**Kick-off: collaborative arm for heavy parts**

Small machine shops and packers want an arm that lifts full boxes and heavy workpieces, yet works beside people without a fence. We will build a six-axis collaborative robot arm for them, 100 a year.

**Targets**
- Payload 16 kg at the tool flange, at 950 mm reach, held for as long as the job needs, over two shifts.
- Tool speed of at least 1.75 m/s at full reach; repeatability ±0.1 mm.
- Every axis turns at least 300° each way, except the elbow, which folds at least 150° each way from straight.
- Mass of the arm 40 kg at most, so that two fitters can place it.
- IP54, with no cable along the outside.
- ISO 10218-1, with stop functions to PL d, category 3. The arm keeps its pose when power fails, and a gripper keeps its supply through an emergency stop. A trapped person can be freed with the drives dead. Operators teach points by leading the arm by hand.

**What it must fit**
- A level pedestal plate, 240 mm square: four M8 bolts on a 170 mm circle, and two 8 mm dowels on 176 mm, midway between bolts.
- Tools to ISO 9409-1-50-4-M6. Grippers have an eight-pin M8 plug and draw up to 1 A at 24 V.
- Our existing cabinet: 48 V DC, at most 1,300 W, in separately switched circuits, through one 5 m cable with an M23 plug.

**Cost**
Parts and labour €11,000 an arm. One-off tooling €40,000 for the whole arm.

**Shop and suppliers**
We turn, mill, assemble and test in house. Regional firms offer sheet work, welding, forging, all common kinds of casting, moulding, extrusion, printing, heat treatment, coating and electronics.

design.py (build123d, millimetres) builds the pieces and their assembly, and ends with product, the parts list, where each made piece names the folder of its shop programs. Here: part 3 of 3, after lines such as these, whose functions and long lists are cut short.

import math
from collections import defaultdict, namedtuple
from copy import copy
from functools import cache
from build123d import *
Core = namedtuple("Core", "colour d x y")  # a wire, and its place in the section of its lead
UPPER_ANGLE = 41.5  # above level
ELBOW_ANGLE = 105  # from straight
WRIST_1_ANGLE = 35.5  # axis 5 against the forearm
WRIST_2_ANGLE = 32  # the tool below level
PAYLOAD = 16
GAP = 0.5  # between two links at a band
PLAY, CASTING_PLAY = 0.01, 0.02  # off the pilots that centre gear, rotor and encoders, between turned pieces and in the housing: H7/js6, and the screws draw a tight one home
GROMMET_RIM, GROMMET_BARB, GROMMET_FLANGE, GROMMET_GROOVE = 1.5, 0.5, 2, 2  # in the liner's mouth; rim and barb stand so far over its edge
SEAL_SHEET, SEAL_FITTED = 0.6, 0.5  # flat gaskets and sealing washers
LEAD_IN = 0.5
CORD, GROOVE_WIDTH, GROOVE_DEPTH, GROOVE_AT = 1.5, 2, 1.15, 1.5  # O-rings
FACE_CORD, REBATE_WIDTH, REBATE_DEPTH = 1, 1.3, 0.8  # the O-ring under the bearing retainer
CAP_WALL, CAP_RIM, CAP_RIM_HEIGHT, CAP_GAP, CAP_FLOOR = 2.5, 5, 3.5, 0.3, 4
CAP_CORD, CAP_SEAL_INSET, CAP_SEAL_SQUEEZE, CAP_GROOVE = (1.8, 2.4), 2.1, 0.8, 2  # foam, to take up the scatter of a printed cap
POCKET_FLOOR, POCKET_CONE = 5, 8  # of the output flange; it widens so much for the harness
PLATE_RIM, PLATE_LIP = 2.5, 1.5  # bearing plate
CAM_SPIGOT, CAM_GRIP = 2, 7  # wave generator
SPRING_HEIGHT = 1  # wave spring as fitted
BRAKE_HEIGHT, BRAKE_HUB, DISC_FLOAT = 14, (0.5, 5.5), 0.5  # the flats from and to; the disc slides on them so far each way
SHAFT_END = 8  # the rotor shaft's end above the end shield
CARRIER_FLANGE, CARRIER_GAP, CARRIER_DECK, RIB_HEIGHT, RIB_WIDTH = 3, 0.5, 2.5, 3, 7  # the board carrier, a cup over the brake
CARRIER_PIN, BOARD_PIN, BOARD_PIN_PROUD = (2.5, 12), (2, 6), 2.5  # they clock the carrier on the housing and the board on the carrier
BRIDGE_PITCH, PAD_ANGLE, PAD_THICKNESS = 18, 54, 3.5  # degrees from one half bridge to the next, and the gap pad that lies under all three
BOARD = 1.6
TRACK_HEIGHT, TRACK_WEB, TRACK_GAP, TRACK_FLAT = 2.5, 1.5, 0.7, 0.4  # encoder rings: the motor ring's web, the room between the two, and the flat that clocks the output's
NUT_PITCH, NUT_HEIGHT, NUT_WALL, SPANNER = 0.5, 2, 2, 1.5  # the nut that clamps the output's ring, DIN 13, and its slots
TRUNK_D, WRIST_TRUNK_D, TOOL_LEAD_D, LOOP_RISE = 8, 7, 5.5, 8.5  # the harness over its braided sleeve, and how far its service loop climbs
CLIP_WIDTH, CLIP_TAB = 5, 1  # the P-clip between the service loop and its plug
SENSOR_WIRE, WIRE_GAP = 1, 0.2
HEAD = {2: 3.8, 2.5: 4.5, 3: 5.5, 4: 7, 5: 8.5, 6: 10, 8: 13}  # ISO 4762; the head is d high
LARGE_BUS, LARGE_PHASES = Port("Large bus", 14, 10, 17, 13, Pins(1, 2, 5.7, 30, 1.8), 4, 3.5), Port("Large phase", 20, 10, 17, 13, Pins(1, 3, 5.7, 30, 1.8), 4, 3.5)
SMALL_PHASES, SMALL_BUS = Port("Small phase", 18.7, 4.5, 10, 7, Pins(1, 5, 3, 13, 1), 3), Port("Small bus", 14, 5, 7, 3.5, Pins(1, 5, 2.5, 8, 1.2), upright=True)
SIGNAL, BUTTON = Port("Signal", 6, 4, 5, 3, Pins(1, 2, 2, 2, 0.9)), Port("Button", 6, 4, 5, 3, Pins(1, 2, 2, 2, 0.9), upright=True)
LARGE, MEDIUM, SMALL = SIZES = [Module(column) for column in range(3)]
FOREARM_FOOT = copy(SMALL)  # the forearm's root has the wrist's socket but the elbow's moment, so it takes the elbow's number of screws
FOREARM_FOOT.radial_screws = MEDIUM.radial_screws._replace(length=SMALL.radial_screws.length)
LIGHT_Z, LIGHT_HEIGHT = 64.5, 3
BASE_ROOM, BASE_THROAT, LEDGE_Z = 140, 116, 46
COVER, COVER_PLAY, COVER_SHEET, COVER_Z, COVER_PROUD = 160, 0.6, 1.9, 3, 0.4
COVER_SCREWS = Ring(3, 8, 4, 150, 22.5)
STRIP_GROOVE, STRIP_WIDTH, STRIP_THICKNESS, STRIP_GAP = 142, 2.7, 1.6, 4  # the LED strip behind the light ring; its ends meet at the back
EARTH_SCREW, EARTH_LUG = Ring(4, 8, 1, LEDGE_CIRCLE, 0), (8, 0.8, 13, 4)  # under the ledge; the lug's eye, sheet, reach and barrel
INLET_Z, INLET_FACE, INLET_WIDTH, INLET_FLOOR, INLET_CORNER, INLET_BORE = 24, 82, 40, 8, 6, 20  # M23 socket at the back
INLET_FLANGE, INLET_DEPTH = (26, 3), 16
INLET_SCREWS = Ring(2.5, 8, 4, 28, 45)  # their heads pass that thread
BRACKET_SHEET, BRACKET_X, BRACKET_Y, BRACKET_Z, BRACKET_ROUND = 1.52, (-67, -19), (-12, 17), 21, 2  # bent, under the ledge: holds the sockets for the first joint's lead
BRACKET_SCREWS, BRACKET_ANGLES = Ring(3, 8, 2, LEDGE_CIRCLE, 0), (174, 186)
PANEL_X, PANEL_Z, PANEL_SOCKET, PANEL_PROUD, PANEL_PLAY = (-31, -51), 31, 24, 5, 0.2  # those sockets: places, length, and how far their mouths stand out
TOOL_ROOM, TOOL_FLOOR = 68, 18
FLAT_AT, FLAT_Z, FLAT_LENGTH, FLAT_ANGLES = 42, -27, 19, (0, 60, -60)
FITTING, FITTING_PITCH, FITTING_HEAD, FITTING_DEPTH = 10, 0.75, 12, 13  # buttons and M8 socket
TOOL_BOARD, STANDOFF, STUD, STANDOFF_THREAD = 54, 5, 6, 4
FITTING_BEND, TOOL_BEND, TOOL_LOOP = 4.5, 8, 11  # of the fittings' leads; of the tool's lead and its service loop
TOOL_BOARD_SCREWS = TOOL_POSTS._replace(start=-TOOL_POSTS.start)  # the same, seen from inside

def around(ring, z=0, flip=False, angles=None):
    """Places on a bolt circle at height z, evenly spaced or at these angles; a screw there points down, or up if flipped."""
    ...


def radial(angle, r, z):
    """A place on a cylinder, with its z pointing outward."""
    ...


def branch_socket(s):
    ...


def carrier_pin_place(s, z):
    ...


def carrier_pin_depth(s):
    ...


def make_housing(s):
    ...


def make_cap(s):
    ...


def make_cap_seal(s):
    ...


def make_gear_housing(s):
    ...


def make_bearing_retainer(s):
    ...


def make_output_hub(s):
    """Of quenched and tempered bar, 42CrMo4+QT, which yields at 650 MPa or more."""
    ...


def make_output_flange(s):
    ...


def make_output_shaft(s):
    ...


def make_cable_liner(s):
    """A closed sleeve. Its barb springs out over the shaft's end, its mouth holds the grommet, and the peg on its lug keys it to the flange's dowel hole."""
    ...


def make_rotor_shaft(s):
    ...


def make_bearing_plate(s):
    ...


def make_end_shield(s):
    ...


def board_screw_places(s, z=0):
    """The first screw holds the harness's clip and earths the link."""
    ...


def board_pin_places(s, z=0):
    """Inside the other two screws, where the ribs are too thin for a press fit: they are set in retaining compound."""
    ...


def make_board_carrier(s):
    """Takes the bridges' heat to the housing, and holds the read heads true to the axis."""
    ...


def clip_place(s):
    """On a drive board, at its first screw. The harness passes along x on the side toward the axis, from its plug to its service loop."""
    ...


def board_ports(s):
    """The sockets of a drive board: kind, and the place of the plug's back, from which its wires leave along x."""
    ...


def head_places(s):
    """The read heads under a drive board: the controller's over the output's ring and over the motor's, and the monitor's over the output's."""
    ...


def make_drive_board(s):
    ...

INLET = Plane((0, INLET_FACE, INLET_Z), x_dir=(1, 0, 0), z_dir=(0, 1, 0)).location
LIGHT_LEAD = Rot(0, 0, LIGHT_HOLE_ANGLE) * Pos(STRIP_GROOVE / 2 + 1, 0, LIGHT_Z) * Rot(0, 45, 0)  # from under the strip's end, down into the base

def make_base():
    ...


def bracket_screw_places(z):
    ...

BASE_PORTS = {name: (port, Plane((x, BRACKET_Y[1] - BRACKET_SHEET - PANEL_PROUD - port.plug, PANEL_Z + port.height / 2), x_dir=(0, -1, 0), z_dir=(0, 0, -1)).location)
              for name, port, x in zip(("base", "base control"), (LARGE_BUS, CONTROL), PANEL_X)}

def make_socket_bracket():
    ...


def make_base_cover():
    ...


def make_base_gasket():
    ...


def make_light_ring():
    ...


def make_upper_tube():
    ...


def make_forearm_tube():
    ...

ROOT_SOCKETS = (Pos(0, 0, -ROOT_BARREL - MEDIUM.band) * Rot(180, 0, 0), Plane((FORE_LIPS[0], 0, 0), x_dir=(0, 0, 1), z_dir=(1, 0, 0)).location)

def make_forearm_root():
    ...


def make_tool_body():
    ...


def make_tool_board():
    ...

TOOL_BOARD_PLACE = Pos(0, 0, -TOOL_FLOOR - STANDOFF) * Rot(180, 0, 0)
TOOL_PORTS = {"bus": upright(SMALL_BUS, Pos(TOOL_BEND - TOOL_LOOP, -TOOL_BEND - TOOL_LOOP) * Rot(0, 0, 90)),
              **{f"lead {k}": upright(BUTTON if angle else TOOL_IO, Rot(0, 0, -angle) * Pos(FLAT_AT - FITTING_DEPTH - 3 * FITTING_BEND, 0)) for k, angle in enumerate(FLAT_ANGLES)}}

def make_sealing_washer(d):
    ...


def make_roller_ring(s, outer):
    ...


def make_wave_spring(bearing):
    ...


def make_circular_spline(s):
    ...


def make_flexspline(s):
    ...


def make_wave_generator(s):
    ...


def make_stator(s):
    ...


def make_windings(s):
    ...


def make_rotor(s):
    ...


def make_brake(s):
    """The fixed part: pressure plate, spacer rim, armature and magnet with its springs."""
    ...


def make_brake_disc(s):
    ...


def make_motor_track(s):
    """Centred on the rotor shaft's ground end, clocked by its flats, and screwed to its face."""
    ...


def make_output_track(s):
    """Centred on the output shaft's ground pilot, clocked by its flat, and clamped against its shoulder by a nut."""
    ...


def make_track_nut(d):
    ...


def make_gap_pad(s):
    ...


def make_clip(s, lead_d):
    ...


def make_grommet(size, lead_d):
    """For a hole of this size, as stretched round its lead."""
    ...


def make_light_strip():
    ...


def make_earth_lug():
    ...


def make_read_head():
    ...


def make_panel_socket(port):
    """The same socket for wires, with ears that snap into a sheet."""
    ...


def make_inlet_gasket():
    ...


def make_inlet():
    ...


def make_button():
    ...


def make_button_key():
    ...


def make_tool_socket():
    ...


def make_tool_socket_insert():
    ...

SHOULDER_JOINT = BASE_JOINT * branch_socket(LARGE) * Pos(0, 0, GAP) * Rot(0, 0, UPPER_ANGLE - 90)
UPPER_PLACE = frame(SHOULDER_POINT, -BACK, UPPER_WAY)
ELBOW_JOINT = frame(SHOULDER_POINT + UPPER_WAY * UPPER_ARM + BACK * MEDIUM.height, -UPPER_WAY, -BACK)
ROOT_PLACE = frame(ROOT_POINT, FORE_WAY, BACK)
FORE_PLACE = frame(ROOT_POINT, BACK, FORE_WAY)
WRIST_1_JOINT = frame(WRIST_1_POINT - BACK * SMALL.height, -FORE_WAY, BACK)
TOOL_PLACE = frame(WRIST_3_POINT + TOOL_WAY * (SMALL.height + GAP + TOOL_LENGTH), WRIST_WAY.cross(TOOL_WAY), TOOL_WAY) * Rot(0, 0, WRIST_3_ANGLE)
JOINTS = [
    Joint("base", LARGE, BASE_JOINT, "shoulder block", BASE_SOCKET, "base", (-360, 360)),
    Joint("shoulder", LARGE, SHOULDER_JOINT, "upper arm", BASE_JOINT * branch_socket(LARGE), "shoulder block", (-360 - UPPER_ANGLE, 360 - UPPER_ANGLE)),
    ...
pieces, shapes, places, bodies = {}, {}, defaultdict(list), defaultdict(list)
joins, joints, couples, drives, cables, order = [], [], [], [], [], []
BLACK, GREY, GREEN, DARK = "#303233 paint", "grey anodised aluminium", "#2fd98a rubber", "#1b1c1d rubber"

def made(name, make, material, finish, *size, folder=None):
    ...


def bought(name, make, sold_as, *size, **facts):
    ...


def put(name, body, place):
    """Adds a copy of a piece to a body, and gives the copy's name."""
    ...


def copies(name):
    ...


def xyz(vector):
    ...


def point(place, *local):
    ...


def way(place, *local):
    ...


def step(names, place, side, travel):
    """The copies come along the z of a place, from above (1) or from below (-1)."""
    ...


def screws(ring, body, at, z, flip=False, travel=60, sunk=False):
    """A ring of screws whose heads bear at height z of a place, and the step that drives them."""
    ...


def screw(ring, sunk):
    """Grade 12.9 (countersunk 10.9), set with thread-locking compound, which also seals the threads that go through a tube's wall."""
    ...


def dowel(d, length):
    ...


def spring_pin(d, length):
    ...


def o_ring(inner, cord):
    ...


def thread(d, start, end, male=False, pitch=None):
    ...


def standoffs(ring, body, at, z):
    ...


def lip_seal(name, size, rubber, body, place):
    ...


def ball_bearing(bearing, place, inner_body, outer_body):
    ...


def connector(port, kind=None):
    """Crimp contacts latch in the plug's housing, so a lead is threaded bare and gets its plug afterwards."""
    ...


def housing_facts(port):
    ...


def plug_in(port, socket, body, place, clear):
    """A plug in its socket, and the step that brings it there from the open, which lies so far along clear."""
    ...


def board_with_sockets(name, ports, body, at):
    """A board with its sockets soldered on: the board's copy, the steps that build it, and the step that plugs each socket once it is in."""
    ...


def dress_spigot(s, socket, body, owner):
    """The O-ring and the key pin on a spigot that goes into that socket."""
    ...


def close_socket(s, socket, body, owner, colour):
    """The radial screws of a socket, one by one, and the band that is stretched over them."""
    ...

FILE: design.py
def build_joint(joint):
    """All that is in one joint. Gives its housing, the group that is tested on the bench, and the steps that plug and cap it on the arm."""
    s, at, link, out, rotor_body = joint.size, joint.place, joint.link, joint.output, f"{joint.name} rotor"
    out_at, rear = joint.socket * Pos(0, 0, GAP), next(size for size in SIZES if size.name == s.rear_set)

    def make(name, function, material, finish, body, place):
        return put(made(f"{s.name} {name}", function, material, finish, s), body, place)

    def buy(name, function, sold_as, body, place, *more, size=s, **facts):
        return put(bought(f"{size.name} {name}", function, sold_as, size, *more, **facts), body, place)

    def plugged(*leads):
        return [one for key, one in plugs.items() if key.startswith(leads)]

    housing = make("housing", make_housing, "aluminium A356", BLACK, link, at)
    gear_housing = make("gear housing", make_gear_housing, "aluminium 7075-T6", "aluminium", link, at)
    retainer = make("bearing retainer", make_bearing_retainer, "aluminium 7075-T6", "aluminium", link, at)
    plate = make("bearing plate", make_bearing_plate, "aluminium 6061-T6", "aluminium", link, at)
    shield = make("end shield", make_end_shield, "aluminium 6061-T6", "aluminium", link, at)
    carrier = make("board carrier", make_board_carrier, "aluminium 6061-T6", "aluminium", link, at)
    cap = make("cap", make_cap, "PA12", BLACK, link, at)
    hub = make("output hub", make_output_hub, "alloy steel 42CrMo4", "steel", out, out_at)
    flange = make("output flange", make_output_flange, "aluminium 7075-T6", "aluminium", out, out_at)
    tube = make("output shaft", make_output_shaft, "steel C45", "blackened steel", out, out_at)
    liner = make("cable liner", make_cable_liner, "PA12", "white plastic", out, out_at)
    shaft = make("rotor shaft", make_rotor_shaft, "alloy steel 42CrMo4", "steel", rotor_body, at)

    r, steel = s.roller, dict(material="bearing steel", finish="ground steel")
    sold_as = f"crossed roller bearing {r.bore} x {r.outer} x {r.width}, split outer ring, {r.name}"
    outer_ring = buy("roller bearing outer ring", make_roller_ring, sold_as, link, at * Pos(0, 0, s.retainer), True, grams=round(0.53 * r.grams), **steel)
    inner_ring = buy("roller bearing inner ring", make_roller_ring, sold_as, out, at * Pos(0, 0, s.retainer), False, grams=round(0.47 * r.grams), **steel)
    sold_as = f"strain wave reducer, high-torque cup set {s.gear} with hollow wave generator, {s.ratio} to 1, {s.gear_torque[0]} N m average, {s.gear_torque[1]} N m peak"
    spline = buy("circular spline", make_circular_spline, sold_as, link, at, material="cast iron", finish="grey steel", grams=s.gear_grams[0])
    cup = buy("flexspline", make_flexspline, sold_as, out, out_at, material="alloy steel", finish="bright steel", grams=s.gear_grams[1])
    cam = buy("wave generator", make_wave_generator, sold_as, rotor_body, at, grams=s.gear_grams[2], **steel)
    sold_as = f"frameless torque motor {s.stator[0]} x {s.stator[1]}, bore {s.rotor_bore}, 48 V, {s.motor[0]} N m at {s.motor[1]} rpm, {2.8 * s.motor[0]:.1f} N m peak, {s.torque_constant} N m/A, with a thermistor in its windings"
    stator = buy("motor stator", make_stator, sold_as, link, at, material="laminated silicon steel", finish="steel", grams=s.motor_grams[0])
    windings = buy("motor windings", make_windings, sold_as, link, at, material="copper, potted", finish="copper", grams=s.motor_grams[1])
    rotor = buy("motor rotor", make_rotor, sold_as, rotor_body, at, material="steel ring with neodymium magnets", finish="nickel", grams=s.motor_grams[2])
    sold_as, brake_at = f"slim spring-applied brake {s.brake[1]} N m, 48 V {s.brake_watts} W to lift, 24 V to hold, hollow, {s.brake[0]} x {BRAKE_HEIGHT}", at * Pos(0, 0, s.brake_z)
    brake = buy("brake magnet", make_brake, sold_as, link, brake_at, material="steel", finish="zinc steel", grams=round(0.88 * s.brake[2]))
    disc = buy("brake disc", make_brake_disc, sold_as, rotor_body, brake_at, material="steel with friction lining", finish="#4a4038 plastic", grams=round(0.12 * s.brake[2]))
    track = dict(material="stainless steel with a ferrite track", finish="#3a3a40 plastic")
    motor_track = buy("motor encoder ring", make_motor_track, f"magnetic encoder ring {s.tracks[1]}, 17 bit, on a hub with bore {s.brake_seat} H6, two flats and three screw holes", rotor_body, brake_at,
                      size=rear, grams=s.tracks[1] - 15, **track)
    output_track = buy("output encoder ring", make_output_track, f"magnetic encoder ring {s.tracks[0]}, absolute 19 bit, on a hub with bore {s.track_pilot} H6 and a flat", out, out_at,
                       grams=s.tracks[0] - 18, **track)
    d = s.track_pilot
    nut = put(bought(f"Ring nut M{d}", make_track_nut, f"slotted ring nut M{d} x {NUT_PITCH}, {d + 2 * NUT_WALL} wide, {NUT_HEIGHT} thick, brass", d, material="brass", finish="brass", grams=round(d / 9, 1),
                     threads=[thread(d, (0, 0, 0), (0, 0, NUT_HEIGHT), pitch=NUT_PITCH)]), out, out_at * Pos(0, 0, s.nut_z))
    pad = buy("gap pad", make_gap_pad, f"thermal gap pad {PAD_THICKNESS} thick, 6 W/mK, insulating, self-adhesive on one side, cut to shape", link, at * Pos(0, 0, s.carrier_top),
              material="silicone", finish="#8fa6c8 rubber", grams=round(s.carrier / 20))
    output_seal = lip_seal(f"{s.name} lip seal", s.seal, "NBR", link, at * Pos(0, 0, s.retainer - s.seal.width - 1))
    rotor_seal = lip_seal(f"{s.name} rotor seal", s.rotor_seal, "FKM", link, at * Pos(0, 0, s.plate_top) * Rot(180, 0, 0))
    bore_seal = lip_seal(f"{s.name} bore seal", s.bore_seal, "FKM", rotor_body, at * Pos(0, 0, s.bore_seal_top) * Rot(180, 0, 0))
    cap_seal = buy("cap seal", make_cap_seal, f"sealing ring of closed-cell EPDM foam cord {CAP_CORD[0]} x {CAP_CORD[1]}, for a {2 * s.radius} cap", link, at, material="EPDM foam", finish="black rubber", grams=1)
    spring = put(bought(f"Wave spring {s.rear.outer}", make_wave_spring, f"wave spring washer for a {s.rear.outer} mm bearing seat, 2.5 free, {SPRING_HEIGHT} fitted", s.rear,
                        material="spring steel", finish="blackened steel", grams=1), link, at * Pos(0, 0, s.rear_z + s.rear.width))
    front = ball_bearing(s.front, at * Pos(0, 0, s.plate_z), rotor_body, link)
    back = ball_bearing(s.rear, at * Pos(0, 0, s.rear_z), rotor_body, link)
    steady = ball_bearing(s.steady, at * Pos(0, 0, s.steady_z), out, rotor_body)
    pin = put(dowel(*s.dowel), out, out_at * Pos(s.dowel_at, 0, s.hub_face - s.dowel[1] / 2))
    pins = [put(spring_pin(*s.boss_pins[:2]), out, out_at * place) for place in around(s.boss_pins, s.collar_z - 0.5 - s.boss_pins.length)] if s.boss_pins else []
    neck_ring = put(o_ring(round(s.gear_room - 2 * CORD), CORD), link, at * Pos(0, 0, s.spline_z - GROOVE_AT - GROOVE_WIDTH / 2))
    face_ring = put(o_ring(s.roller.outer, FACE_CORD), link, at * Pos(0, 0, s.retainer + REBATE_DEPTH / 2))

    board_at = at * Pos(0, 0, s.board_z)
    board, board_steps, plugs = board_with_sockets(made(f"{s.name} drive board", make_drive_board, "FR4", "green plastic", s), board_ports(s), link, board_at)
    head = bought("Encoder read head", make_read_head, "magnetic encoder read head with a non-volatile turn counter, SPI, 3.3 V", material="epoxy", finish="black plastic", grams=0.1)
    heads = [put(head, link, board_at * place) for place in head_places(s)]
    carrier_pin = put(dowel(*CARRIER_PIN), link, at * carrier_pin_place(s, s.deck - carrier_pin_depth(s)))
    board_pins = [put(dowel(*BOARD_PIN), link, at * place) for place in board_pin_places(s, s.board_z + BOARD_PIN_PROUD - BOARD_PIN[1])]
    board_screws = [put(screw(s.board_screws, False), link, at * place) for place in board_screw_places(s, s.board_z + BOARD)[1:]]

    lead_d, d, clip_at = TOOL_LEAD_D if out == "tool end" else s.trunk, s.board_screws.d, board_at * clip_place(s)
    clip = put(bought(f"Cable clip {lead_d} M{d}", make_clip, f"cushioned P-clip for {lead_d} mm, {CLIP_WIDTH} wide, hole for M{d}", s, lead_d, material="stainless steel", finish="steel", grams=1), link, clip_at)
    clip_screw = put(screw(s.board_screws._replace(length=s.board_screws.length + 2), False), link, clip_at * Pos(0, 0, CLIP_TAB))
    grommet = put(bought(f"Grommet {lead_d}", make_grommet, f"strain relief grommet for a {s.grommet_hole} hole in {GROMMET_GROOVE} mm, grips {lead_d} mm", s.grommet_hole, lead_d,
                         material="rubber EPDM", finish="black rubber", grams=0.5), out, out_at * Pos(0, 0, -POCKET_FLOOR))

    # The front bearing takes the wave generator's thrust both ways: its inner ring is clamped, its outer one bonded. The other two float in one ring.
    # Three lip seals and two O-rings shut the grease in; the faces of circular spline, bearing plate and wave generator are laid in anaerobic sealant
    # The encoder rings go back on their pilots and flats as they came off, so that brake, rotor and gear can be changed.
    joins.extend([[stator, housing, "glue"], [rotor, shaft, "glue"], [pad, carrier, "glue"], [liner, tube, "snap"], [grommet, liner, "snap"],
                  [output_seal, retainer, "press"], [rotor_seal, plate, "press"], [bore_seal, shaft, "press"],
                  [outer_ring, gear_housing, "press"], [inner_ring, hub, "press"], [front[0], shaft, "press"], [front[1], plate, "glue"], [back[0], shaft, "press"], [steady[1], shaft, "press"],
                  *[[one, hub, "press"] for one in (pin, *pins)], [carrier_pin, housing, "press"], *[[one, carrier, "glue"] for one in board_pins], *[[one, board, "solder"] for one in heads]])
    axis = dict(at=xyz(at.position), axis=way(at, 0, 0, 1))
    first, second = (out, link) if joint.name in ("base", "shoulder") else (link, out)
    joints.append({"name": joint.name, "type": "hinge", "on": first, "moves": second, **axis, "range": list(joint.turn)})
    joints.append({"name": rotor_body, "type": "hinge", "on": link, "moves": rotor_body, **axis})
    couples.append({"follows": rotor_body, "drive": joint.name, "ratio": s.ratio if second == link else -s.ratio, "between": [cam, cup], "unit": True})
    drives.append({"joint": joint.name, "by": [stator, rotor], "rated": s.rated, "peak": s.peak, "speed": s.speed, "brake": True})

    far = s.board_z
    rotor_group = {"group": f"{joint.name} rotor set", "steps": [
        {"put": [shaft]}, step(rotor, at, 1, 70), step(back, at, 1, 40), step(steady, at, -1, 50), step(bore_seal, at, -1, 50),
        {"group": f"{joint.name} plate", "steps": [{"put": [plate]}, step(front, at, 1, 20), step(rotor_seal, at, 1, 10)]}, step(f"@{joint.name} plate", at, -1, 20), step(cam, at, -1, 20),
        screws(s.cam_screws, rotor_body, at, s.plate_z - CAM_GRIP, flip=True)]}
    # A thin sleeve on the output shaft's end leads the bore seal's lip over thread and shoulder.
    gear_group = {"group": f"{joint.name} gear unit", "steps": [
        {"put": [gear_housing]}, step(neck_ring, at, 1, 10), step([outer_ring, inner_ring], at, -1, 30), step(hub, at, 1, 60), step(pin, at, -1, 20), *[step(one, at, 1, 60) for one in pins],
        step(cup, at, 1, 60), step(tube, at, 1, 60),
        screws(s.boss_screws, out, out_at, s.collar_z + s.collar, travel=far), step(spline, at, 1, far), rotor_group, step(f"@{joint.name} rotor set", at, 1, far),
        screws(s.spline_screws, link, at, s.plate_z + PLATE_RIM, travel=far)]}
    module = {"group": f"{joint.name} joint", "steps": [
        {"put": [housing]}, step([stator, windings], at, -1, far), gear_group, step(f"@{joint.name} gear unit", at, -1, far + 10), step(face_ring, at, -1, 20),
        {"group": f"{joint.name} retainer", "steps": [{"put": [retainer]}, step(output_seal, at, 1, 15)]}, step(f"@{joint.name} retainer", at, -1, 20),
        screws(s.retainer_screws, link, at, s.retainer_screws.d + 0.2, flip=True), step(flange, at, -1, 20), screws(s.flange_screws, out, out_at, -POCKET_FLOOR, flip=True),
        *dress_spigot(s, joint.socket, out, flange), step(carrier_pin, at, 1, 80), step(spring, at, 1, 80), step(shield, at, 1, 80),
        step([brake, disc], at, 1, 80), screws(s.brake_screws, link, at, s.brake_z + BRAKE_HEIGHT - s.brake_screws.d - 0.2),
        step(motor_track, at, 1, 60), screws(s.track_screws, rotor_body, brake_at, SHAFT_END + TRACK_WEB), step(output_track, at, 1, 60), step(nut, at, 1, 60),
        {"group": f"{joint.name} carrier", "steps": [{"put": [carrier]}, step(board_pins, at, 1, 10), step(pad, at, 1, 10)]}, step(f"@{joint.name} carrier", at, 1, 80),
        screws(s.shield_screws, link, at, s.brake_z + CARRIER_FLANGE, travel=80),
        {"group": f"{joint.name} board", "steps": [*board_steps, step(heads, at, -1, 10)]}, step(f"@{joint.name} board", at, 1, 50), step(board_screws, at, 1, 60), *plugged("motor", "sensor", "brake"),
        # The joint's lead is threaded bare through grommet, liner and board, then gets its plug and its clip; its tail goes into the next link with the spigot.
        {"group": f"{joint.name} liner", "steps": [{"put": [liner]}, step(grommet, at, -1, 10)]}, step(f"@{joint.name} liner", at, -1, far + 20),
        *plugged("shaft"), step(clip, at, 1, 30), step(clip_screw, at, 1, 60)]}
    d = s.cap_screws.d
    washer = bought(f"Sealing washer M{d}", make_sealing_washer, f"EPDM sealing washer {d} x {HEAD[d]} x {SEAL_SHEET}, captive on its screw", d, material="rubber EPDM", finish="black rubber")
    closing = [*plugged("branch"), {"group": f"{joint.name} cap", "steps": [{"put": [cap]}, step(cap_seal, at, -1, 10)]}, step(f"@{joint.name} cap", at, 1, 90),
               step([put(washer, link, at * place) for place in around(s.cap_screws, s.brake_z + CAP_FLOOR)], at, 1, 80),
               screws(s.cap_screws, link, at, s.brake_z + CAP_FLOOR + SEAL_FITTED, travel=80)]
    return housing, module, closing

def build_base():
    """Gives the base, and the steps that plug the first joint's lead from below and then close it."""
    body, at, cover_z, inlet_at = "base", Pos(), COVER_Z - SEAL_FITTED - COVER_SHEET, INLET * Pos(0, 0, SEAL_FITTED)
    base = put(made("Base", make_base, "aluminium 6061-T6", BLACK), body, at)
    ring = put(made("Light ring", make_light_ring, "PC", "#5cf5b0 plastic"), body, Pos(0, 0, LIGHT_Z))
    cover = put(made("Base cover", make_base_cover, "aluminium 5052-H32", "aluminium"), body, Pos(0, 0, cover_z))
    gasket = put(made("Base gasket", make_base_gasket, "rubber EPDM", "black rubber"), body, Pos(0, 0, COVER_Z - SEAL_SHEET))
    inlet = put(bought("Arm socket", make_inlet, "M23 panel socket with square flange, 4 power pins of 30 A, one of them earth, and 5 signal pins of 7 A, IP67", material="brass", finish="nickel", grams=60), body, inlet_at)
    inlet_gasket = put(bought("Arm socket gasket", make_inlet_gasket, f"flat EPDM gasket for an M23 square flange, {SEAL_SHEET} thick", material="rubber EPDM", finish="black rubber"), body, INLET)
    strip = put(bought("Light strip", make_light_strip, f"dotless LED strip {STRIP_WIDTH} x {STRIP_THICKNESS}, green, 24 V 2.4 W, self-adhesive, with leads", material="silicone", finish="#5cf5b0 plastic", grams=3),
                body, Pos(0, 0, LIGHT_Z + LIGHT_HEIGHT / 2))
    lug = put(bought("Earth lug", make_earth_lug, f"toothed ring lug M{EARTH_SCREW.d} for 2.5 mm2", material="brass", finish="tin", grams=1), body, around(EARTH_SCREW, LEDGE_Z, flip=True)[0])
    bracket = put(made("Socket bracket", make_socket_bracket, "aluminium 5052-H32", "aluminium"), body, at)
    bracket_screws = [put(screw(BRACKET_SCREWS, False), body, place) for place in bracket_screw_places(LEDGE_Z - BRACKET_SHEET)]
    joins.extend([[strip, base, "glue"], [ring, base, "glue"]])
    order.extend([{"put": [base]}, {"put": [strip], "in_place": "wound"}, step(ring, at, 1, 30), step(lug, at, -1, 60), screws(EARTH_SCREW, body, at, LEDGE_Z - EARTH_LUG[1], flip=True),
                  step(bracket, at, -1, 60), step(bracket_screws, at, -1, 60), step(inlet_gasket, INLET, 1, 30), step(inlet, INLET, 1, 40), screws(INLET_SCREWS, body, inlet_at, INLET_FLANGE[1])])
    plugs, below = [], way(at, 0, 0, -LEDGE_Z)
    for port, place in BASE_PORTS.values():  # the M23 socket's wires latch into these from behind
        socket = put(bought(f"{port.name} panel socket", make_panel_socket, connector(port, "snap-in panel connector"), port, finish="#e8e4d8 plastic", **housing_facts(port)), body, place)
        joins.append([socket, bracket, "snap"])
        order.append({"put": [socket], "path": [way(place, PANEL_SOCKET - PANEL_PROUD + 1, 0, 0), below]})
        plugs.append(plug_in(port, socket, body, place, below))
    return base, [*plugs, step(gasket, at, -1, 10), step(cover, at, -1, 10), screws(COVER_SCREWS, body, at, cover_z - COVER_PROUD, flip=True, sunk=True)]


def build_tool_end():
    body, at = "tool end", TOOL_PLACE
    tool = put(made("Tool body", make_tool_body, "aluminium 6061-T6", GREY), body, at)
    steps = [{"put": [tool]}]
    barrel = dict(material="stainless steel", finish="chrome", grams=6, threads=[thread(FITTING, (0, 0, 0), (0, 0, -9), male=True, pitch=FITTING_PITCH)])
    sold_as = "panel push button 10 mm, M10 x 0.75, momentary, raised, with its seal under the head, IP65, 24 V 0.5 A"
    button = [bought("Tool button", make_button, sold_as, **barrel), bought("Tool button key", make_button_key, sold_as, material="PC", finish="white plastic", grams=0.3)]
    sold_as = "circular connector M8 A, 8 pins, panel, front mount, M10 x 0.75, with its seal under the head, 30 V, 1.5 A"
    socket = [bought("Tool socket", make_tool_socket, sold_as, **barrel), bought("Tool socket insert", make_tool_socket_insert, sold_as, material="PA6", finish="black plastic", grams=0.3)]
    for angle in FLAT_ANGLES:
        place = at * radial(angle, FLAT_AT, FLAT_Z)
        unit = [put(name, body, place) for name in (button if angle else socket)]
        joins.append([*unit, "snap" if angle else "press"])  # both halves of one unit, which its maker joins
        steps.append(step(unit, place, 1, 20))
    inward, posts = at * Rot(180, 0, 0), TOOL_BOARD_SCREWS
    _, board_steps, plugs = board_with_sockets(made("Tool board", make_tool_board, "FR4", "green plastic"), TOOL_PORTS, body, at * TOOL_BOARD_PLACE)
    steps += [standoffs(posts, body, inward, TOOL_FLOOR), {"group": "tool board", "steps": board_steps}, step("@tool board", inward, 1, 50), screws(posts, body, inward, TOOL_FLOOR + STANDOFF + BOARD),
              *plugs.values()]  # the bus plug goes in first, from the service loop of wrist 3's lead
    return tool, {"group": "tool end", "steps": steps}


def build_tube(name, make, material, body, place, ends):
    """A tube with the O-ring and key pin of each spigot; ends are its two sockets with their sizes."""
    tube = put(made(name, make, material, BLACK), body, place)
    return {"group": name, "steps": [{"put": [tube]}, *[one for s, socket in ends for one in dress_spigot(s, socket, body, tube)]]}


def join_on(group, s, socket, side, body, owner, colour):
    """Builds a group aside, pushes spigot and socket together, and screws them."""
    name = group if isinstance(group, str) else "@" + group["group"]
    order.extend([*([] if isinstance(group, str) else [group]), step(name, socket, side, 30), *close_socket(s, socket, body, owner, colour)])


def build_arm():
    base, closing = build_base()
    (h1, j1, c1), (h2, j2, c2), (h3, j3, c3), (h4, j4, c4), (h5, j5, c5), (h6, j6, c6) = [build_joint(joint) for joint in JOINTS]
    tool, tool_end = build_tool_end()
    root = put(made("Forearm root", make_forearm_root, "aluminium A356", BLACK), "forearm", ROOT_PLACE)
    upper_ends = [(LARGE, SHOULDER_JOINT * branch_socket(LARGE)), (MEDIUM, ELBOW_JOINT * branch_socket(MEDIUM))]
    fore_ends = [(FOREARM_FOOT, ROOT_PLACE * ROOT_SOCKETS[1]), (SMALL, WRIST_1_JOINT * branch_socket(SMALL))]
    upper = build_tube("Upper tube", make_upper_tube, "aluminium A356", "upper arm", UPPER_PLACE, upper_ends)
    fore = build_tube("Forearm tube", make_forearm_tube, "aluminium 6061-T6", "forearm", FORE_PLACE, fore_ends)
    output = [(joint.size, joint.socket) for joint in JOINTS]
    join_on(j1, *output[0], 1, "base", base, DARK)
    order.extend(closing)
    join_on(j2, *output[1], 1, "shoulder block", h1, DARK)
    order.extend(c1)  # its cap looks up, and is closed before the arm stands over it
    join_on(upper, *upper_ends[0], 1, "upper arm", h2, GREEN)
    join_on(j3, *upper_ends[1], -1, "upper arm", h3, GREEN)
    join_on(root, *output[2], -1, "forearm", root, DARK)
    join_on(fore, *fore_ends[0], 1, "forearm", root, GREEN)
    join_on(j4, *fore_ends[1], -1, "forearm", h4, GREEN)
    join_on(j5, *output[3], -1, "first wrist link", h5, DARK)
    join_on(j6, *output[4], -1, "second wrist link", h6, DARK)
    join_on(tool_end, *output[5], -1, "tool end", tool, DARK)
    order.extend(c2 + c3 + c4 + c5 + c6)


# ================================================================ the harness
Spot = namedtuple("Spot", "body at heading")  # on the middle line of a lead
POWER_CORES = [Core("red", 2.7, -1.4, 0), Core("black", 2.7, 1.4, 0)]
CONTROL_CORES = [Core("green", 2.2, 0, 2.05), Core("grey", 2.4, 0, -2.15), Core("orange", 1.5, -1.9, 2.05), Core("violet", 1.5, 1.9, 2.05)]
LARGE_TRUNK = ((POWER_CORES, ""), (CONTROL_CORES, " control"))  # from the base to the elbow, in two plugs at each end
WRIST_TRUNK = [Core("orange", 1.5, 0, 0.1), Core("grey", 2.4, 0, -1.85), Core("red", 2.2, -1.85, -0.4), Core("black", 2.2, 1.85, -0.4), Core("green", 2.2, -0.95, 1.7), Core("violet", 1.5, 1.1, 1.6)]
TOOL_LEAD = [Core("violet", 1.5, -1.45, 0.4), Core("black", 1.5, 1.45, 0.4), Core("green", 1.5, 0, 1.05), Core("grey", 2.4, 0, -0.95)]
PAIR, EARTH = [Core("white", 1.1, -0.6, 0), Core("black", 1.1, 0.6, 0)], [Core("green", 2.7, 0, 0)]
TOOL_LINES = [Core(("white", "black")[k % 2], 0.9, k % 4 - 1.5, k // 4 - 0.5) for k in range(8)]
BRAKE_LEAD_Z, ROOT_BEND, BASE_BEND, LIGHT_BEND, SENSOR_BEND = 10, 40, 24, 5, 4
BASE_GATHER = 20  # behind their plugs the base lead's cores come together
LIGHT_RUN = 39  # the light strip's lead runs so far along its hole before it bends
X, Y, Z = Vector(1, 0, 0), Vector(0, 1, 0), Vector(0, 0, 1)


def motor_cores(s):
    """The three phases side by side, and the two wires of the windings' thermistor, one on each side of them."""
    pitch = s.phase_wire + WIRE_GAP
    return ([Core(colour, s.phase_wire, k * pitch, 0) for k, colour in enumerate(("yellow", "blue", "brown"), -1)],
            [Core("white", SENSOR_WIRE, k * (3 * pitch + SENSOR_WIRE) / 2, 0) for k in (-1, 1)])


def trail(body, place, at, heading, *moves):
    """Spots from a start in a place; a move is a straight length, or a bend as (toward, radius, degrees)."""
    spots = [(Vector(at), heading)]
    for move in moves:
        at, heading = spots[-1]
        if isinstance(move, tuple):
            parts = math.ceil(move[2] / 30)
            toward, radius, angles = move[0].normalized(), move[1], [math.radians(move[2] * (k + 1) / parts) for k in range(parts)]
            spots += [(at + (heading * math.sin(a) + toward * (1 - math.cos(a))) * radius, heading * math.cos(a) + toward * math.sin(a)) for a in angles]
        else:
            spots.append((at + heading * move, heading))
    return [Spot(body, Vector(point(place, *at)), Vector(way(place, *heading))) for at, heading in spots]


def jog(to):
    """The moves that bring a lead from its heading x to this point, with the same heading: two equal bends."""
    aside = Vector(0, to.Y, to.Z)
    if aside.length < PLAY:
        return [to.X]
    angle = 2 * math.atan(aside.length / to.X)
    radius = to.X / (2 * math.sin(angle))
    return [(toward, radius, math.degrees(angle)) for toward in (aside, X * math.sin(angle) - aside.normalized() * math.cos(angle))]


def seen_from(port_and_place, target):
    """A place's origin, from the middle of a plug's back."""
    port, place = port_and_place
    return (place.inverse() * target).position - Z * (port.height / 2)


def from_plug(body, board_at, port_and_place, *moves):
    port, place = port_and_place
    return trail(body, board_at * place, (0, 0, port.height / 2), X, *moves)


def lead(cores, place, *trails):
    """Cores along trails; of several, the last starts at the lead's far end. At the near end the x of their section is the y of place."""
    *near, far = trails if len(trails) > 1 else (*trails, [])
    spots = [one for part in near for one in part] + [one._replace(heading=-one.heading) for one in reversed(far)]
    sides = [Vector(way(place, *Y))]
    for a, b in zip(spots, spots[1:]):
        sides.append(sides[-1] - (a.heading + b.heading) * (sides[-1].dot(b.heading) / (1 + a.heading.dot(b.heading))))
    for core in cores:
        cables.append({"d": core.d, "finish": f"{core.colour} rubber",
                       "through": [[one.body, xyz(one.at + side * core.x + one.heading.cross(side) * core.y), xyz(one.heading)] for one, side in zip(spots, sides)]})


def service_loop(s, body=None, board_at=Pos(), key="shaft"):
    """From a plug through the clip, in a rising half turn to above the board's hole, and down into it. A full turn of the joint draws 1 mm out of this loop."""
    port, clip = board_ports(s)[key], clip_place(s)
    along, aside = s.clip[0] + CLIP_WIDTH / 2, math.sqrt((s.board_screws.circle / 2) ** 2 - s.clip[0] ** 2) - s.clip_reach
    across = Vector(0, -aside, LOOP_RISE)
    return from_plug(body, board_at, port, *jog(seen_from(port, clip * Pos(-CLIP_WIDTH / 2, -s.clip_reach, s.clip_r))), CLIP_WIDTH,
                     (across, across.length / 2, 180), along - s.trunk_bend, (-Z, s.trunk_bend, 90))


def down_the_shaft(joint, plug=""):
    """The lead is gripped on the housing's side by the clip and on the output's side by the grommet, and twists between them."""
    s = joint.size
    return service_loop(s, joint.link, joint.place * Pos(0, 0, s.board_z), "shaft" + plug) + trail(joint.output, joint.place, (0, 0, GROMMET_GROOVE + GROMMET_FLANGE - POCKET_FLOOR), -Z)


def out_of_the_branch(joint, plug=""):
    """Over the end shield's rim, down to the branch's axis and along it."""
    s, bend = joint.size, joint.size.trunk_bend
    port = board_ports(s)["branch" + plug]
    to = seen_from(port, Pos(s.branch_drop, 0, s.height - s.board_z))
    drop = Vector(0, to.Y, to.Z)
    return from_plug(joint.link, joint.place * Pos(0, 0, s.board_z), port, to.X - bend, (drop, bend, 90), drop.length - 2 * bend, (X, bend, 90))


def wire_joint(joint):
    s, body, at = joint.size, joint.link, joint.place
    board_at, ports, motor_at, brake_at = at * Pos(0, 0, s.board_z), board_ports(s), at * Rot(0, 0, s.motor_port[1]), at * Rot(0, 0, s.brake_port[1])
    (phases, sensor), from_coils = motor_cores(s), lambda y, *moves: trail(body, motor_at, (s.lead_at, y, s.coil_top), Z, *moves)
    lead(phases + ([] if s.sensor_port else sensor), motor_at, from_coils(0), from_plug(body, board_at, ports["motor"], (-Z, 3 * s.phase_wire + WIRE_GAP, 90)))
    if s.sensor_port:
        for wire, pole in zip(sensor, PAIR):
            lead([wire._replace(x=0)], motor_at, from_coils(wire.x), trail(body, motor_at, (s.carrier / 2 + 4, wire.x, s.brake_z + CARRIER_FLANGE + 2), Z),
                 from_plug(body, board_at * ports["sensor"][1], (SIGNAL, Pos(0, pole.x, 0)), 1, (-Z, SENSOR_BEND, 90)))
    turn = (s.board_z + BOARD + SIGNAL.height / 2 - s.brake_z - BRAKE_LEAD_Z) / 2
    start = trail(body, brake_at, (s.brake[0] / 2, 0, s.brake_z + BRAKE_LEAD_Z), X)
    beyond = s.brake[0] / 2 - ports["brake"][1].position.dot(ports["brake"][1].x_axis.direction)
    lead(PAIR, brake_at, start, from_plug(body, board_at, ports["brake"], max(beyond, 0) + LEAD_IN, (-Z, turn, 180)))


def wire_base():
    """From the M23 socket's back to the bracket's sockets, the earth's lug and the light strip. The first joint's lead lies in a coil, so that the joint lifts 150 before it is unplugged."""
    back, across, (power, _) = INLET_FACE + SEAL_FITTED - INLET_DEPTH, Rot(0, 0, -90), BASE_PORTS.values()
    from_inlet = lambda x, z, *moves: trail("base", Pos(), (x, back, INLET_Z + z), -Y, *moves)
    gathered, coil, bend = power[1] * Pos(BASE_GATHER, 0, LARGE_BUS.height / 2), -PANEL_X[0], LARGE.trunk_bend
    for cores, plug in LARGE_TRUNK:
        port, place = BASE_PORTS["base" + plug]
        pins = Pos(0, back, INLET_Z - 3) * across
        lead(cores, across, trail("base", pins, (0, 0, 0), X, *jog((pins.inverse() * place * Pos(-port.plug - PANEL_SOCKET, 0, port.height / 2)).position)))
        slack = from_plug("base", Pos(), (port, place), *jog(seen_from((port, place), gathered)), (-Y, coil, 180), bend - gathered.position.Y, (Y, coil / 2, 180), (-Z, bend, 90))
        lead(cores, place, slack, down_the_shaft(JOINTS[0], plug))
    lead(EARTH, across, from_inlet(5, 3), trail("base", around(EARTH_SCREW, LEDGE_Z, flip=True)[0], (-EARTH_LUG[2], 0, EARTH_LUG[3] / 2), -X, (-Y, BASE_BEND, 90)))
    lead(PAIR, across, from_inlet(-3, 4), trail("base", LIGHT_LEAD, (0, 0, 0), -Z, LIGHT_RUN, (X, LIGHT_BEND, 120)))


def wire_tool_end():
    board_at, joint = TOOL_PLACE * TOOL_BOARD_PLACE, JOINTS[-1]
    loop = trail("tool end", board_at, (0, 0, BOARD + SMALL_BUS.socket + SMALL_BUS.plug + 2 * TOOL_BEND), -Z,
                 (Y, TOOL_BEND, 90), (-X, TOOL_LOOP, 180), 2 * TOOL_BEND, (X, TOOL_LOOP, 90), (-Z, TOOL_BEND, 60))  # lets the tool end hang 50 away while it is plugged
    lead(TOOL_LEAD, joint.place * clip_place(joint.size), down_the_shaft(joint), loop, from_plug("tool end", board_at, TOOL_PORTS["bus"]))
    for k, angle in enumerate(FLAT_ANGLES):  # each fitting's plug passes its threaded hole, and is pushed in from above once the board is in
        fitting = TOOL_PLACE * radial(angle, FLAT_AT, FLAT_Z)
        lead(PAIR if angle else TOOL_LINES, fitting, trail("tool end", fitting, (0, 0, -FITTING_DEPTH), -Z, (X, FITTING_BEND, 90)),
             from_plug("tool end", board_at, TOOL_PORTS[f"lead {k}"], 2, (-Z, FITTING_BEND, 180)))


def wire_arm():
    j1, j2, j3, j4, j5, j6 = JOINTS
    wire_base()
    for cores, plug in LARGE_TRUNK:
        lead(cores, j1.place, out_of_the_branch(j1, plug), down_the_shaft(j2, plug))
        lead(cores, j2.place, out_of_the_branch(j2, plug), out_of_the_branch(j3, plug))
    lead(WRIST_TRUNK, j3.place * clip_place(j3.size), down_the_shaft(j3), trail("forearm", ROOT_PLACE, (0, 0, -ROOT_BEND), Z, (X, ROOT_BEND, 90)), out_of_the_branch(j4))
    for joint, before in ((j5, j4), (j6, j5)):
        lead(WRIST_TRUNK, joint.place, out_of_the_branch(joint), down_the_shaft(before))
    for joint in JOINTS:
        wire_joint(joint)
    wire_tool_end()


def tool_down(base, shoulder, elbow, spin):
    return {"base": base, "shoulder": shoulder, "elbow": elbow, "wrist 1": UPPER_ANGLE + ELBOW_ANGLE + WRIST_1_ANGLE + shoulder + elbow - 180, "wrist 2": 90 - WRIST_2_ANGLE, "wrist 3": spin}


if __name__ == "__main__":
    build_arm()
    wire_arm()
    assembly = Compound(children=[
        *copies("Base"),  # Base
        *copies("Light ring"),  # Light ring
        *copies("Base cover"),  # Base cover
        *copies("Base gasket"),  # Base gasket
        *copies("Socket bracket"),  # Socket bracket
        *copies("Large housing"),  # Large housing
        *copies("Large gear housing"),  # Large gear housing
        *copies("Large bearing retainer"),  # Large bearing retainer
        *copies("Large bearing plate"),  # Large bearing plate
        *copies("Large end shield"),  # Large end shield
        *copies("Large board carrier"),  # Large board carrier
        *copies("Large cap"),  # Large cap
        *copies("Large output hub"),  # Large output hub
        *copies("Large output flange"),  # Large output flange
        *copies("Large output shaft"),  # Large output shaft
        *copies("Large cable liner"),  # Large cable liner
        *copies("Large rotor shaft"),  # Large rotor shaft
        *copies("Large drive board"),  # Large drive board
        *copies("Medium housing"),  # Medium housing
        *copies("Medium gear housing"),  # Medium gear housing
        *copies("Medium bearing retainer"),  # Medium bearing retainer
        *copies("Medium bearing plate"),  # Medium bearing plate
        *copies("Medium end shield"),  # Medium end shield
        *copies("Medium board carrier"),  # Medium board carrier
        *copies("Medium cap"),  # Medium cap
        *copies("Medium output hub"),  # Medium output hub
        *copies("Medium output flange"),  # Medium output flange
        *copies("Medium output shaft"),  # Medium output shaft
        *copies("Medium cable liner"),  # Medium cable liner
        *copies("Medium rotor shaft"),  # Medium rotor shaft
        *copies("Medium drive board"),  # Medium drive board
        *copies("Small housing"),  # Small housing
        *copies("Small gear housing"),  # Small gear housing
        *copies("Small bearing retainer"),  # Small bearing retainer
        *copies("Small bearing plate"),  # Small bearing plate
        *copies("Small end shield"),  # Small end shield
        *copies("Small board carrier"),  # Small board carrier
        *copies("Small cap"),  # Small cap
        *copies("Small output hub"),  # Small output hub
        *copies("Small output flange"),  # Small output flange
        *copies("Small output shaft"),  # Small output shaft
        *copies("Small cable liner"),  # Small cable liner
        *copies("Small rotor shaft"),  # Small rotor shaft
        *copies("Small drive board"),  # Small drive board
        *copies("Tool body"),  # Tool body
        *copies("Tool board"),  # Tool board
        *copies("Forearm root"),  # Forearm root
        *copies("Upper tube"),  # Upper tube
        *copies("Forearm tube"),  # Forearm tube
        *copies("Large dark band"),  # Large dark band
        *copies("Large green band"),  # Large green band
        *copies("Medium green band"),  # Medium green band
        *copies("Medium dark band"),  # Medium dark band
        *copies("Small green band"),  # Small green band
        *copies("Small dark band"),  # Small dark band
        *copies("Arm socket"),  # Arm socket
        *copies("Arm socket gasket"),  # Arm socket gasket
        *copies("Light strip"),  # Light strip
        *copies("Earth lug"),  # Earth lug
        *copies("Large bus panel socket"),  # Large bus panel socket
        *copies("Large bus plug"),  # Large bus plug
        *copies("Control panel socket"),  # Control panel socket
        *copies("Control plug"),  # Control plug
        *copies("Large roller bearing outer ring"),  # Large roller bearing outer ring
        *copies("Large roller bearing inner ring"),  # Large roller bearing inner ring
        *copies("Large circular spline"),  # Large circular spline
        *copies("Large flexspline"),  # Large flexspline
        *copies("Large wave generator"),  # Large wave generator
        *copies("Large motor stator"),  # Large motor stator
        *copies("Large motor windings"),  # Large motor windings
        *copies("Large motor rotor"),  # Large motor rotor
        *copies("Large brake magnet"),  # Large brake magnet
        *copies("Large brake disc"),  # Large brake disc
        *copies("Large motor encoder ring"),  # Large motor encoder ring
        *copies("Large output encoder ring"),  # Large output encoder ring
        *copies("Large gap pad"),  # Large gap pad
        *copies("Large lip seal"),  # Large lip seal
        *copies("Large rotor seal"),  # Large rotor seal
        *copies("Large bore seal"),  # Large bore seal
        *copies("Large cap seal"),  # Large cap seal
        *copies("Wave spring 47"),  # Wave spring 47
        *copies("Bearing 6810 inner ring"),  # Bearing 6810 inner ring
        *copies("Bearing 6810 outer ring"),  # Bearing 6810 outer ring
        *copies("Bearing 6807 inner ring"),  # Bearing 6807 inner ring
        *copies("Bearing 6807 outer ring"),  # Bearing 6807 outer ring
        *copies("Bearing 6805 inner ring"),  # Bearing 6805 inner ring
        *copies("Bearing 6805 outer ring"),  # Bearing 6805 outer ring
        *copies("O-ring 109x1.5"),  # O-ring 109x1.5
        *copies("O-ring 120x1"),  # O-ring 120x1
        *copies("Large bus socket"),  # Large bus socket
        *copies("Control socket"),  # Control socket
        *copies("Large phase socket"),  # Large phase socket
        *copies("Large phase plug"),  # Large phase plug
        *copies("Signal socket"),  # Signal socket
        *copies("Signal plug"),  # Signal plug
        *copies("Encoder read head"),  # Encoder read head
        *copies("Cable clip 8 M3"),  # Cable clip 8 M3
        *copies("Grommet 8"),  # Grommet 8
        *copies("O-ring 130x1.5"),  # O-ring 130x1.5
        *copies("Sealing washer M3"),  # Sealing washer M3
        *copies("Medium roller bearing outer ring"),  # Medium roller bearing outer ring
        *copies("Medium roller bearing inner ring"),  # Medium roller bearing inner ring
        *copies("Medium circular spline"),  # Medium circular spline
        *copies("Medium flexspline"),  # Medium flexspline
        *copies("Medium wave generator"),  # Medium wave generator
        *copies("Medium motor stator"),  # Medium motor stator
        *copies("Medium motor windings"),  # Medium motor windings
        *copies("Medium motor rotor"),  # Medium motor rotor
        *copies("Medium brake magnet"),  # Medium brake magnet
        *copies("Medium brake disc"),  # Medium brake disc
        *copies("Medium output encoder ring"),  # Medium output encoder ring
        *copies("Medium gap pad"),  # Medium gap pad
        *copies("Medium lip seal"),  # Medium lip seal
        *copies("Medium rotor seal"),  # Medium rotor seal
        *copies("Medium bore seal"),  # Medium bore seal
        *copies("Medium cap seal"),  # Medium cap seal
        *copies("Bearing 6808 inner ring"),  # Bearing 6808 inner ring
        *copies("Bearing 6808 outer ring"),  # Bearing 6808 outer ring
        *copies("Bearing 6803 inner ring"),  # Bearing 6803 inner ring
        *copies("Bearing 6803 outer ring"),  # Bearing 6803 outer ring
        *copies("O-ring 84x1.5"),  # O-ring 84x1.5
        *copies("O-ring 90x1"),  # O-ring 90x1
        *copies("Wrist bus socket"),  # Wrist bus socket
        *copies("Wrist bus plug"),  # Wrist bus plug
        *copies("Cable clip 7 M3"),  # Cable clip 7 M3
        *copies("Grommet 7"),  # Grommet 7
        *copies("O-ring 103x1.5"),  # O-ring 103x1.5
        *copies("Small roller bearing outer ring"),  # Small roller bearing outer ring
        *copies("Small roller bearing inner ring"),  # Small roller bearing inner ring
        *copies("Small circular spline"),  # Small circular spline
        *copies("Small flexspline"),  # Small flexspline
        *copies("Small wave generator"),  # Small wave generator
        *copies("Small motor stator"),  # Small motor stator
        *copies("Small motor windings"),  # Small motor windings
        *copies("Small motor rotor"),  # Small motor rotor
        *copies("Small brake magnet"),  # Small brake magnet
        *copies("Small brake disc"),  # Small brake disc
        *copies("Small motor encoder ring"),  # Small motor encoder ring
        *copies("Small output encoder ring"),  # Small output encoder ring
        *copies("Small gap pad"),  # Small gap pad
        *copies("Small lip seal"),  # Small lip seal
        *copies("Small rotor seal"),  # Small rotor seal
        *copies("Small bore seal"),  # Small bore seal
        *copies("Small cap seal"),  # Small cap seal
        *copies("Wave spring 37"),  # Wave spring 37
        *copies("Bearing 6707 inner ring"),  # Bearing 6707 inner ring
        *copies("Bearing 6707 outer ring"),  # Bearing 6707 outer ring
        *copies("Bearing 6802 inner ring"),  # Bearing 6802 inner ring
        *copies("Bearing 6802 outer ring"),  # Bearing 6802 outer ring
        *copies("O-ring 68x1.5"),  # O-ring 68x1.5
        *copies("O-ring 65x1"),  # O-ring 65x1
        *copies("Small phase socket"),  # Small phase socket
        *copies("Small phase plug"),  # Small phase plug
        *copies("Cable clip 7 M2.5"),  # Cable clip 7 M2.5
        *copies("O-ring 75x1.5"),  # O-ring 75x1.5
        *copies("Sealing washer M2.5"),  # Sealing washer M2.5
        *copies("Cable clip 5.5 M2.5"),  # Cable clip 5.5 M2.5
        *copies("Grommet 5.5"),  # Grommet 5.5
        *copies("Tool button"),  # Tool button
        *copies("Tool button key"),  # Tool button key
        *copies("Tool socket"),  # Tool socket
        *copies("Tool socket insert"),  # Tool socket insert
        *copies("Small bus socket"),  # Small bus socket
        *copies("Small bus plug"),  # Small bus plug
        *copies("Tool line socket"),  # Tool line socket
        *copies("Tool line plug"),  # Tool line plug
        *copies("Button socket"),  # Button socket
        *copies("Button plug"),  # Button plug
        *copies("Cap screw M2x5"),  # Cap screw M2x5
        *copies("Cap screw M2.5x5"),  # Cap screw M2.5x5
        *copies("Cap screw M2.5x6"),  # Cap screw M2.5x6
        *copies("Cap screw M2.5x8"),  # Cap screw M2.5x8
        *copies("Cap screw M2.5x12"),  # Cap screw M2.5x12
        *copies("Cap screw M2.5x16"),  # Cap screw M2.5x16
        *copies("Cap screw M3x6"),  # Cap screw M3x6
        *copies("Cap screw M3x8"),  # Cap screw M3x8
        *copies("Cap screw M3x12"),  # Cap screw M3x12
        *copies("Cap screw M3x16"),  # Cap screw M3x16
        *copies("Cap screw M3x20"),  # Cap screw M3x20
        *copies("Cap screw M4x8"),  # Cap screw M4x8
        *copies("Cap screw M4x16"),  # Cap screw M4x16
        *copies("Cap screw M4x20"),  # Cap screw M4x20
        *copies("Cap screw M4x25"),  # Cap screw M4x25
        *copies("Cap screw M4x30"),  # Cap screw M4x30
        *copies("Cap screw M5x12"),  # Cap screw M5x12
        *copies("Cap screw M5x25"),  # Cap screw M5x25
        *copies("Cap screw M6x16"),  # Cap screw M6x16
        *copies("Cap screw M6x25"),  # Cap screw M6x25
        *copies("Cap screw M8x20"),  # Cap screw M8x20
        *copies("Countersunk screw M3x8"),  # Countersunk screw M3x8
        *copies("Countersunk screw M4x10"),  # Countersunk screw M4x10
        *copies("Countersunk screw M4x12"),  # Countersunk screw M4x12
        *copies("Countersunk screw M5x16"),  # Countersunk screw M5x16
        *copies("Dowel pin 2x6"),  # Dowel pin 2x6
        *copies("Dowel pin 2.5x12"),  # Dowel pin 2.5x12
        *copies("Dowel pin 3x8"),  # Dowel pin 3x8
        *copies("Dowel pin 4x12"),  # Dowel pin 4x12
        *copies("Spring pin 4x10"),  # Spring pin 4x10
        *copies("Spring pin 5x12"),  # Spring pin 5x12
        *copies("Ring nut M14"),  # Ring nut M14
        *copies("Ring nut M16"),  # Ring nut M16
        *copies("Ring nut M24"),  # Ring nut M24
        *copies("Standoff M2.5"),  # Standoff M2.5
    ])

    product = {
        "name": "Six-axis collaborative robot arm, 16 kg, 950 mm",
        "yearly": 100,
        "pieces": pieces,
        "bodies": bodies,
        "joins": joins,
        "joints": joints,
        "couples": couples,
        "drives": drives,
        "tools": [{"on": "Tool body-1", "at": xyz(TOOL_PLACE.position), "payload_kg": PAYLOAD}],
        # The cabinet feeds the M23 socket in the base with four rails, each behind its own fuse. From two keyed sockets in the base the trunk chains three of them, the earth and CAN from board to board.
        # Motor rail, 48 V, fused 30 A: red and black, 2.5 mm2 on 30 A poles as far as the elbow. The controller holds the sum of the six drives to 1300 W (27 A).
        #   Behind a 12 A fuse on the elbow's board it goes on to the wrists, 1.5 mm2 on 13 A poles; their sum is held to 11 A.
        #   Each board's three half bridges feed its motor through the phase leads: 24, 17 and 7 A lasting, on poles of 30, 30 and 13 A; 40, 27 and 12 A for a second at most.
        #   Each phase has a shunt with a Kelvin pair. A thermistor at each half bridge and one in the windings derate the drive.
        #   The cabinet's braking resistor stays on the arm's side of the contactors, and each board has a clamp.
        # Brake rail, fused 3 A: orange, 0.5 mm2; 48 V while the brakes lift (1.5 A), then 24 V (0.8 A). It is the only feed of the brakes, through their pairs, and of the gates' 12 V.
        # Logic rail, 48 V, fused 3 A, always on: violet, 0.5 mm2, 1.1 A. Each drive steps it down to 5 V, and twice to 3.3 V: for the controller with two read heads, and for the monitor with the third,
        #   which so go on counting turns through a stop. The tool board also makes 24 V, behind a resettable 1.5 A fuse, for the M8 socket, so a gripper keeps its hold; it reads the two buttons.
        #   Brake and logic rail have a clamp on every board, and their converters, rated 140 V or more, lie behind 22 ohms; the tool's 24 V one, rated 60 V, has a damping capacitor.
        # Lamp rail, 24 V, fused 0.5 A: the light strip's pair (0.1 A).
        # The stop button's first channel opens the motor rail's contactors, its second the brake rail: the brakes close and the gates go dead, whatever the firmware does.
        # Position, speed and torque are watched in two channels. Each joint's monitor has its own read head, clock, regulator and CAN transceiver, and shuts the gates' supply and the brake on its own.
        # To free someone, support the link, take the joint's cap off and hold the key on its board: it lifts that brake from the brake rail alone, with processors, CAN and logic rail dead.
        #   The cabinet's release switch, or a 48 V battery at the M23 socket, feeds that rail; the motor rail stays open.
        # Earth: green, 2.5 mm2 from the socket's earth pin to the lug in the base, 1.5 mm2 on to every further link, through the first screw of its board, and 0.5 mm2 to the tool end.
        # CAN: the grey core, a twisted pair, on to the tool board, which ends it in 120 ohms. Every node has a quartz oscillator.
        "cables": cables,
        "order": order,
        "show": [
            {"move": tool_down(-40, 65, -20, 0), "seconds": 1.2},
            {"move": tool_down(-40, 90, -15, -180), "seconds": 1.2},
            {"move": {**tool_down(30, 55, -30, 0), "wrist 2": 10}, "seconds": 1.2},
            {"move": tool_down(100, 95, -35, 190), "seconds": 1.3},
            {"move": {"base": 0, "shoulder": 0, "elbow": 0, "wrist 1": 0, "wrist 2": 0, "wrist 3": 0}, "seconds": 1.5},
        ],
        "stands": False,
        "mounted": ["Base-1"],
        "spec": {"grams": 36000, "volts": 48, "watts": 1300, "ip": 54, "mates": [["Tool body-1", "PCD 50"], ["Base-1", "PCD 170"]],
                 "loads": [{"on": "Tool body-1", "newtons": round(9.81 * PAYLOAD), "way": [0, 0, -1], "at": xyz(TOOL_PLACE.position)}]},
    }
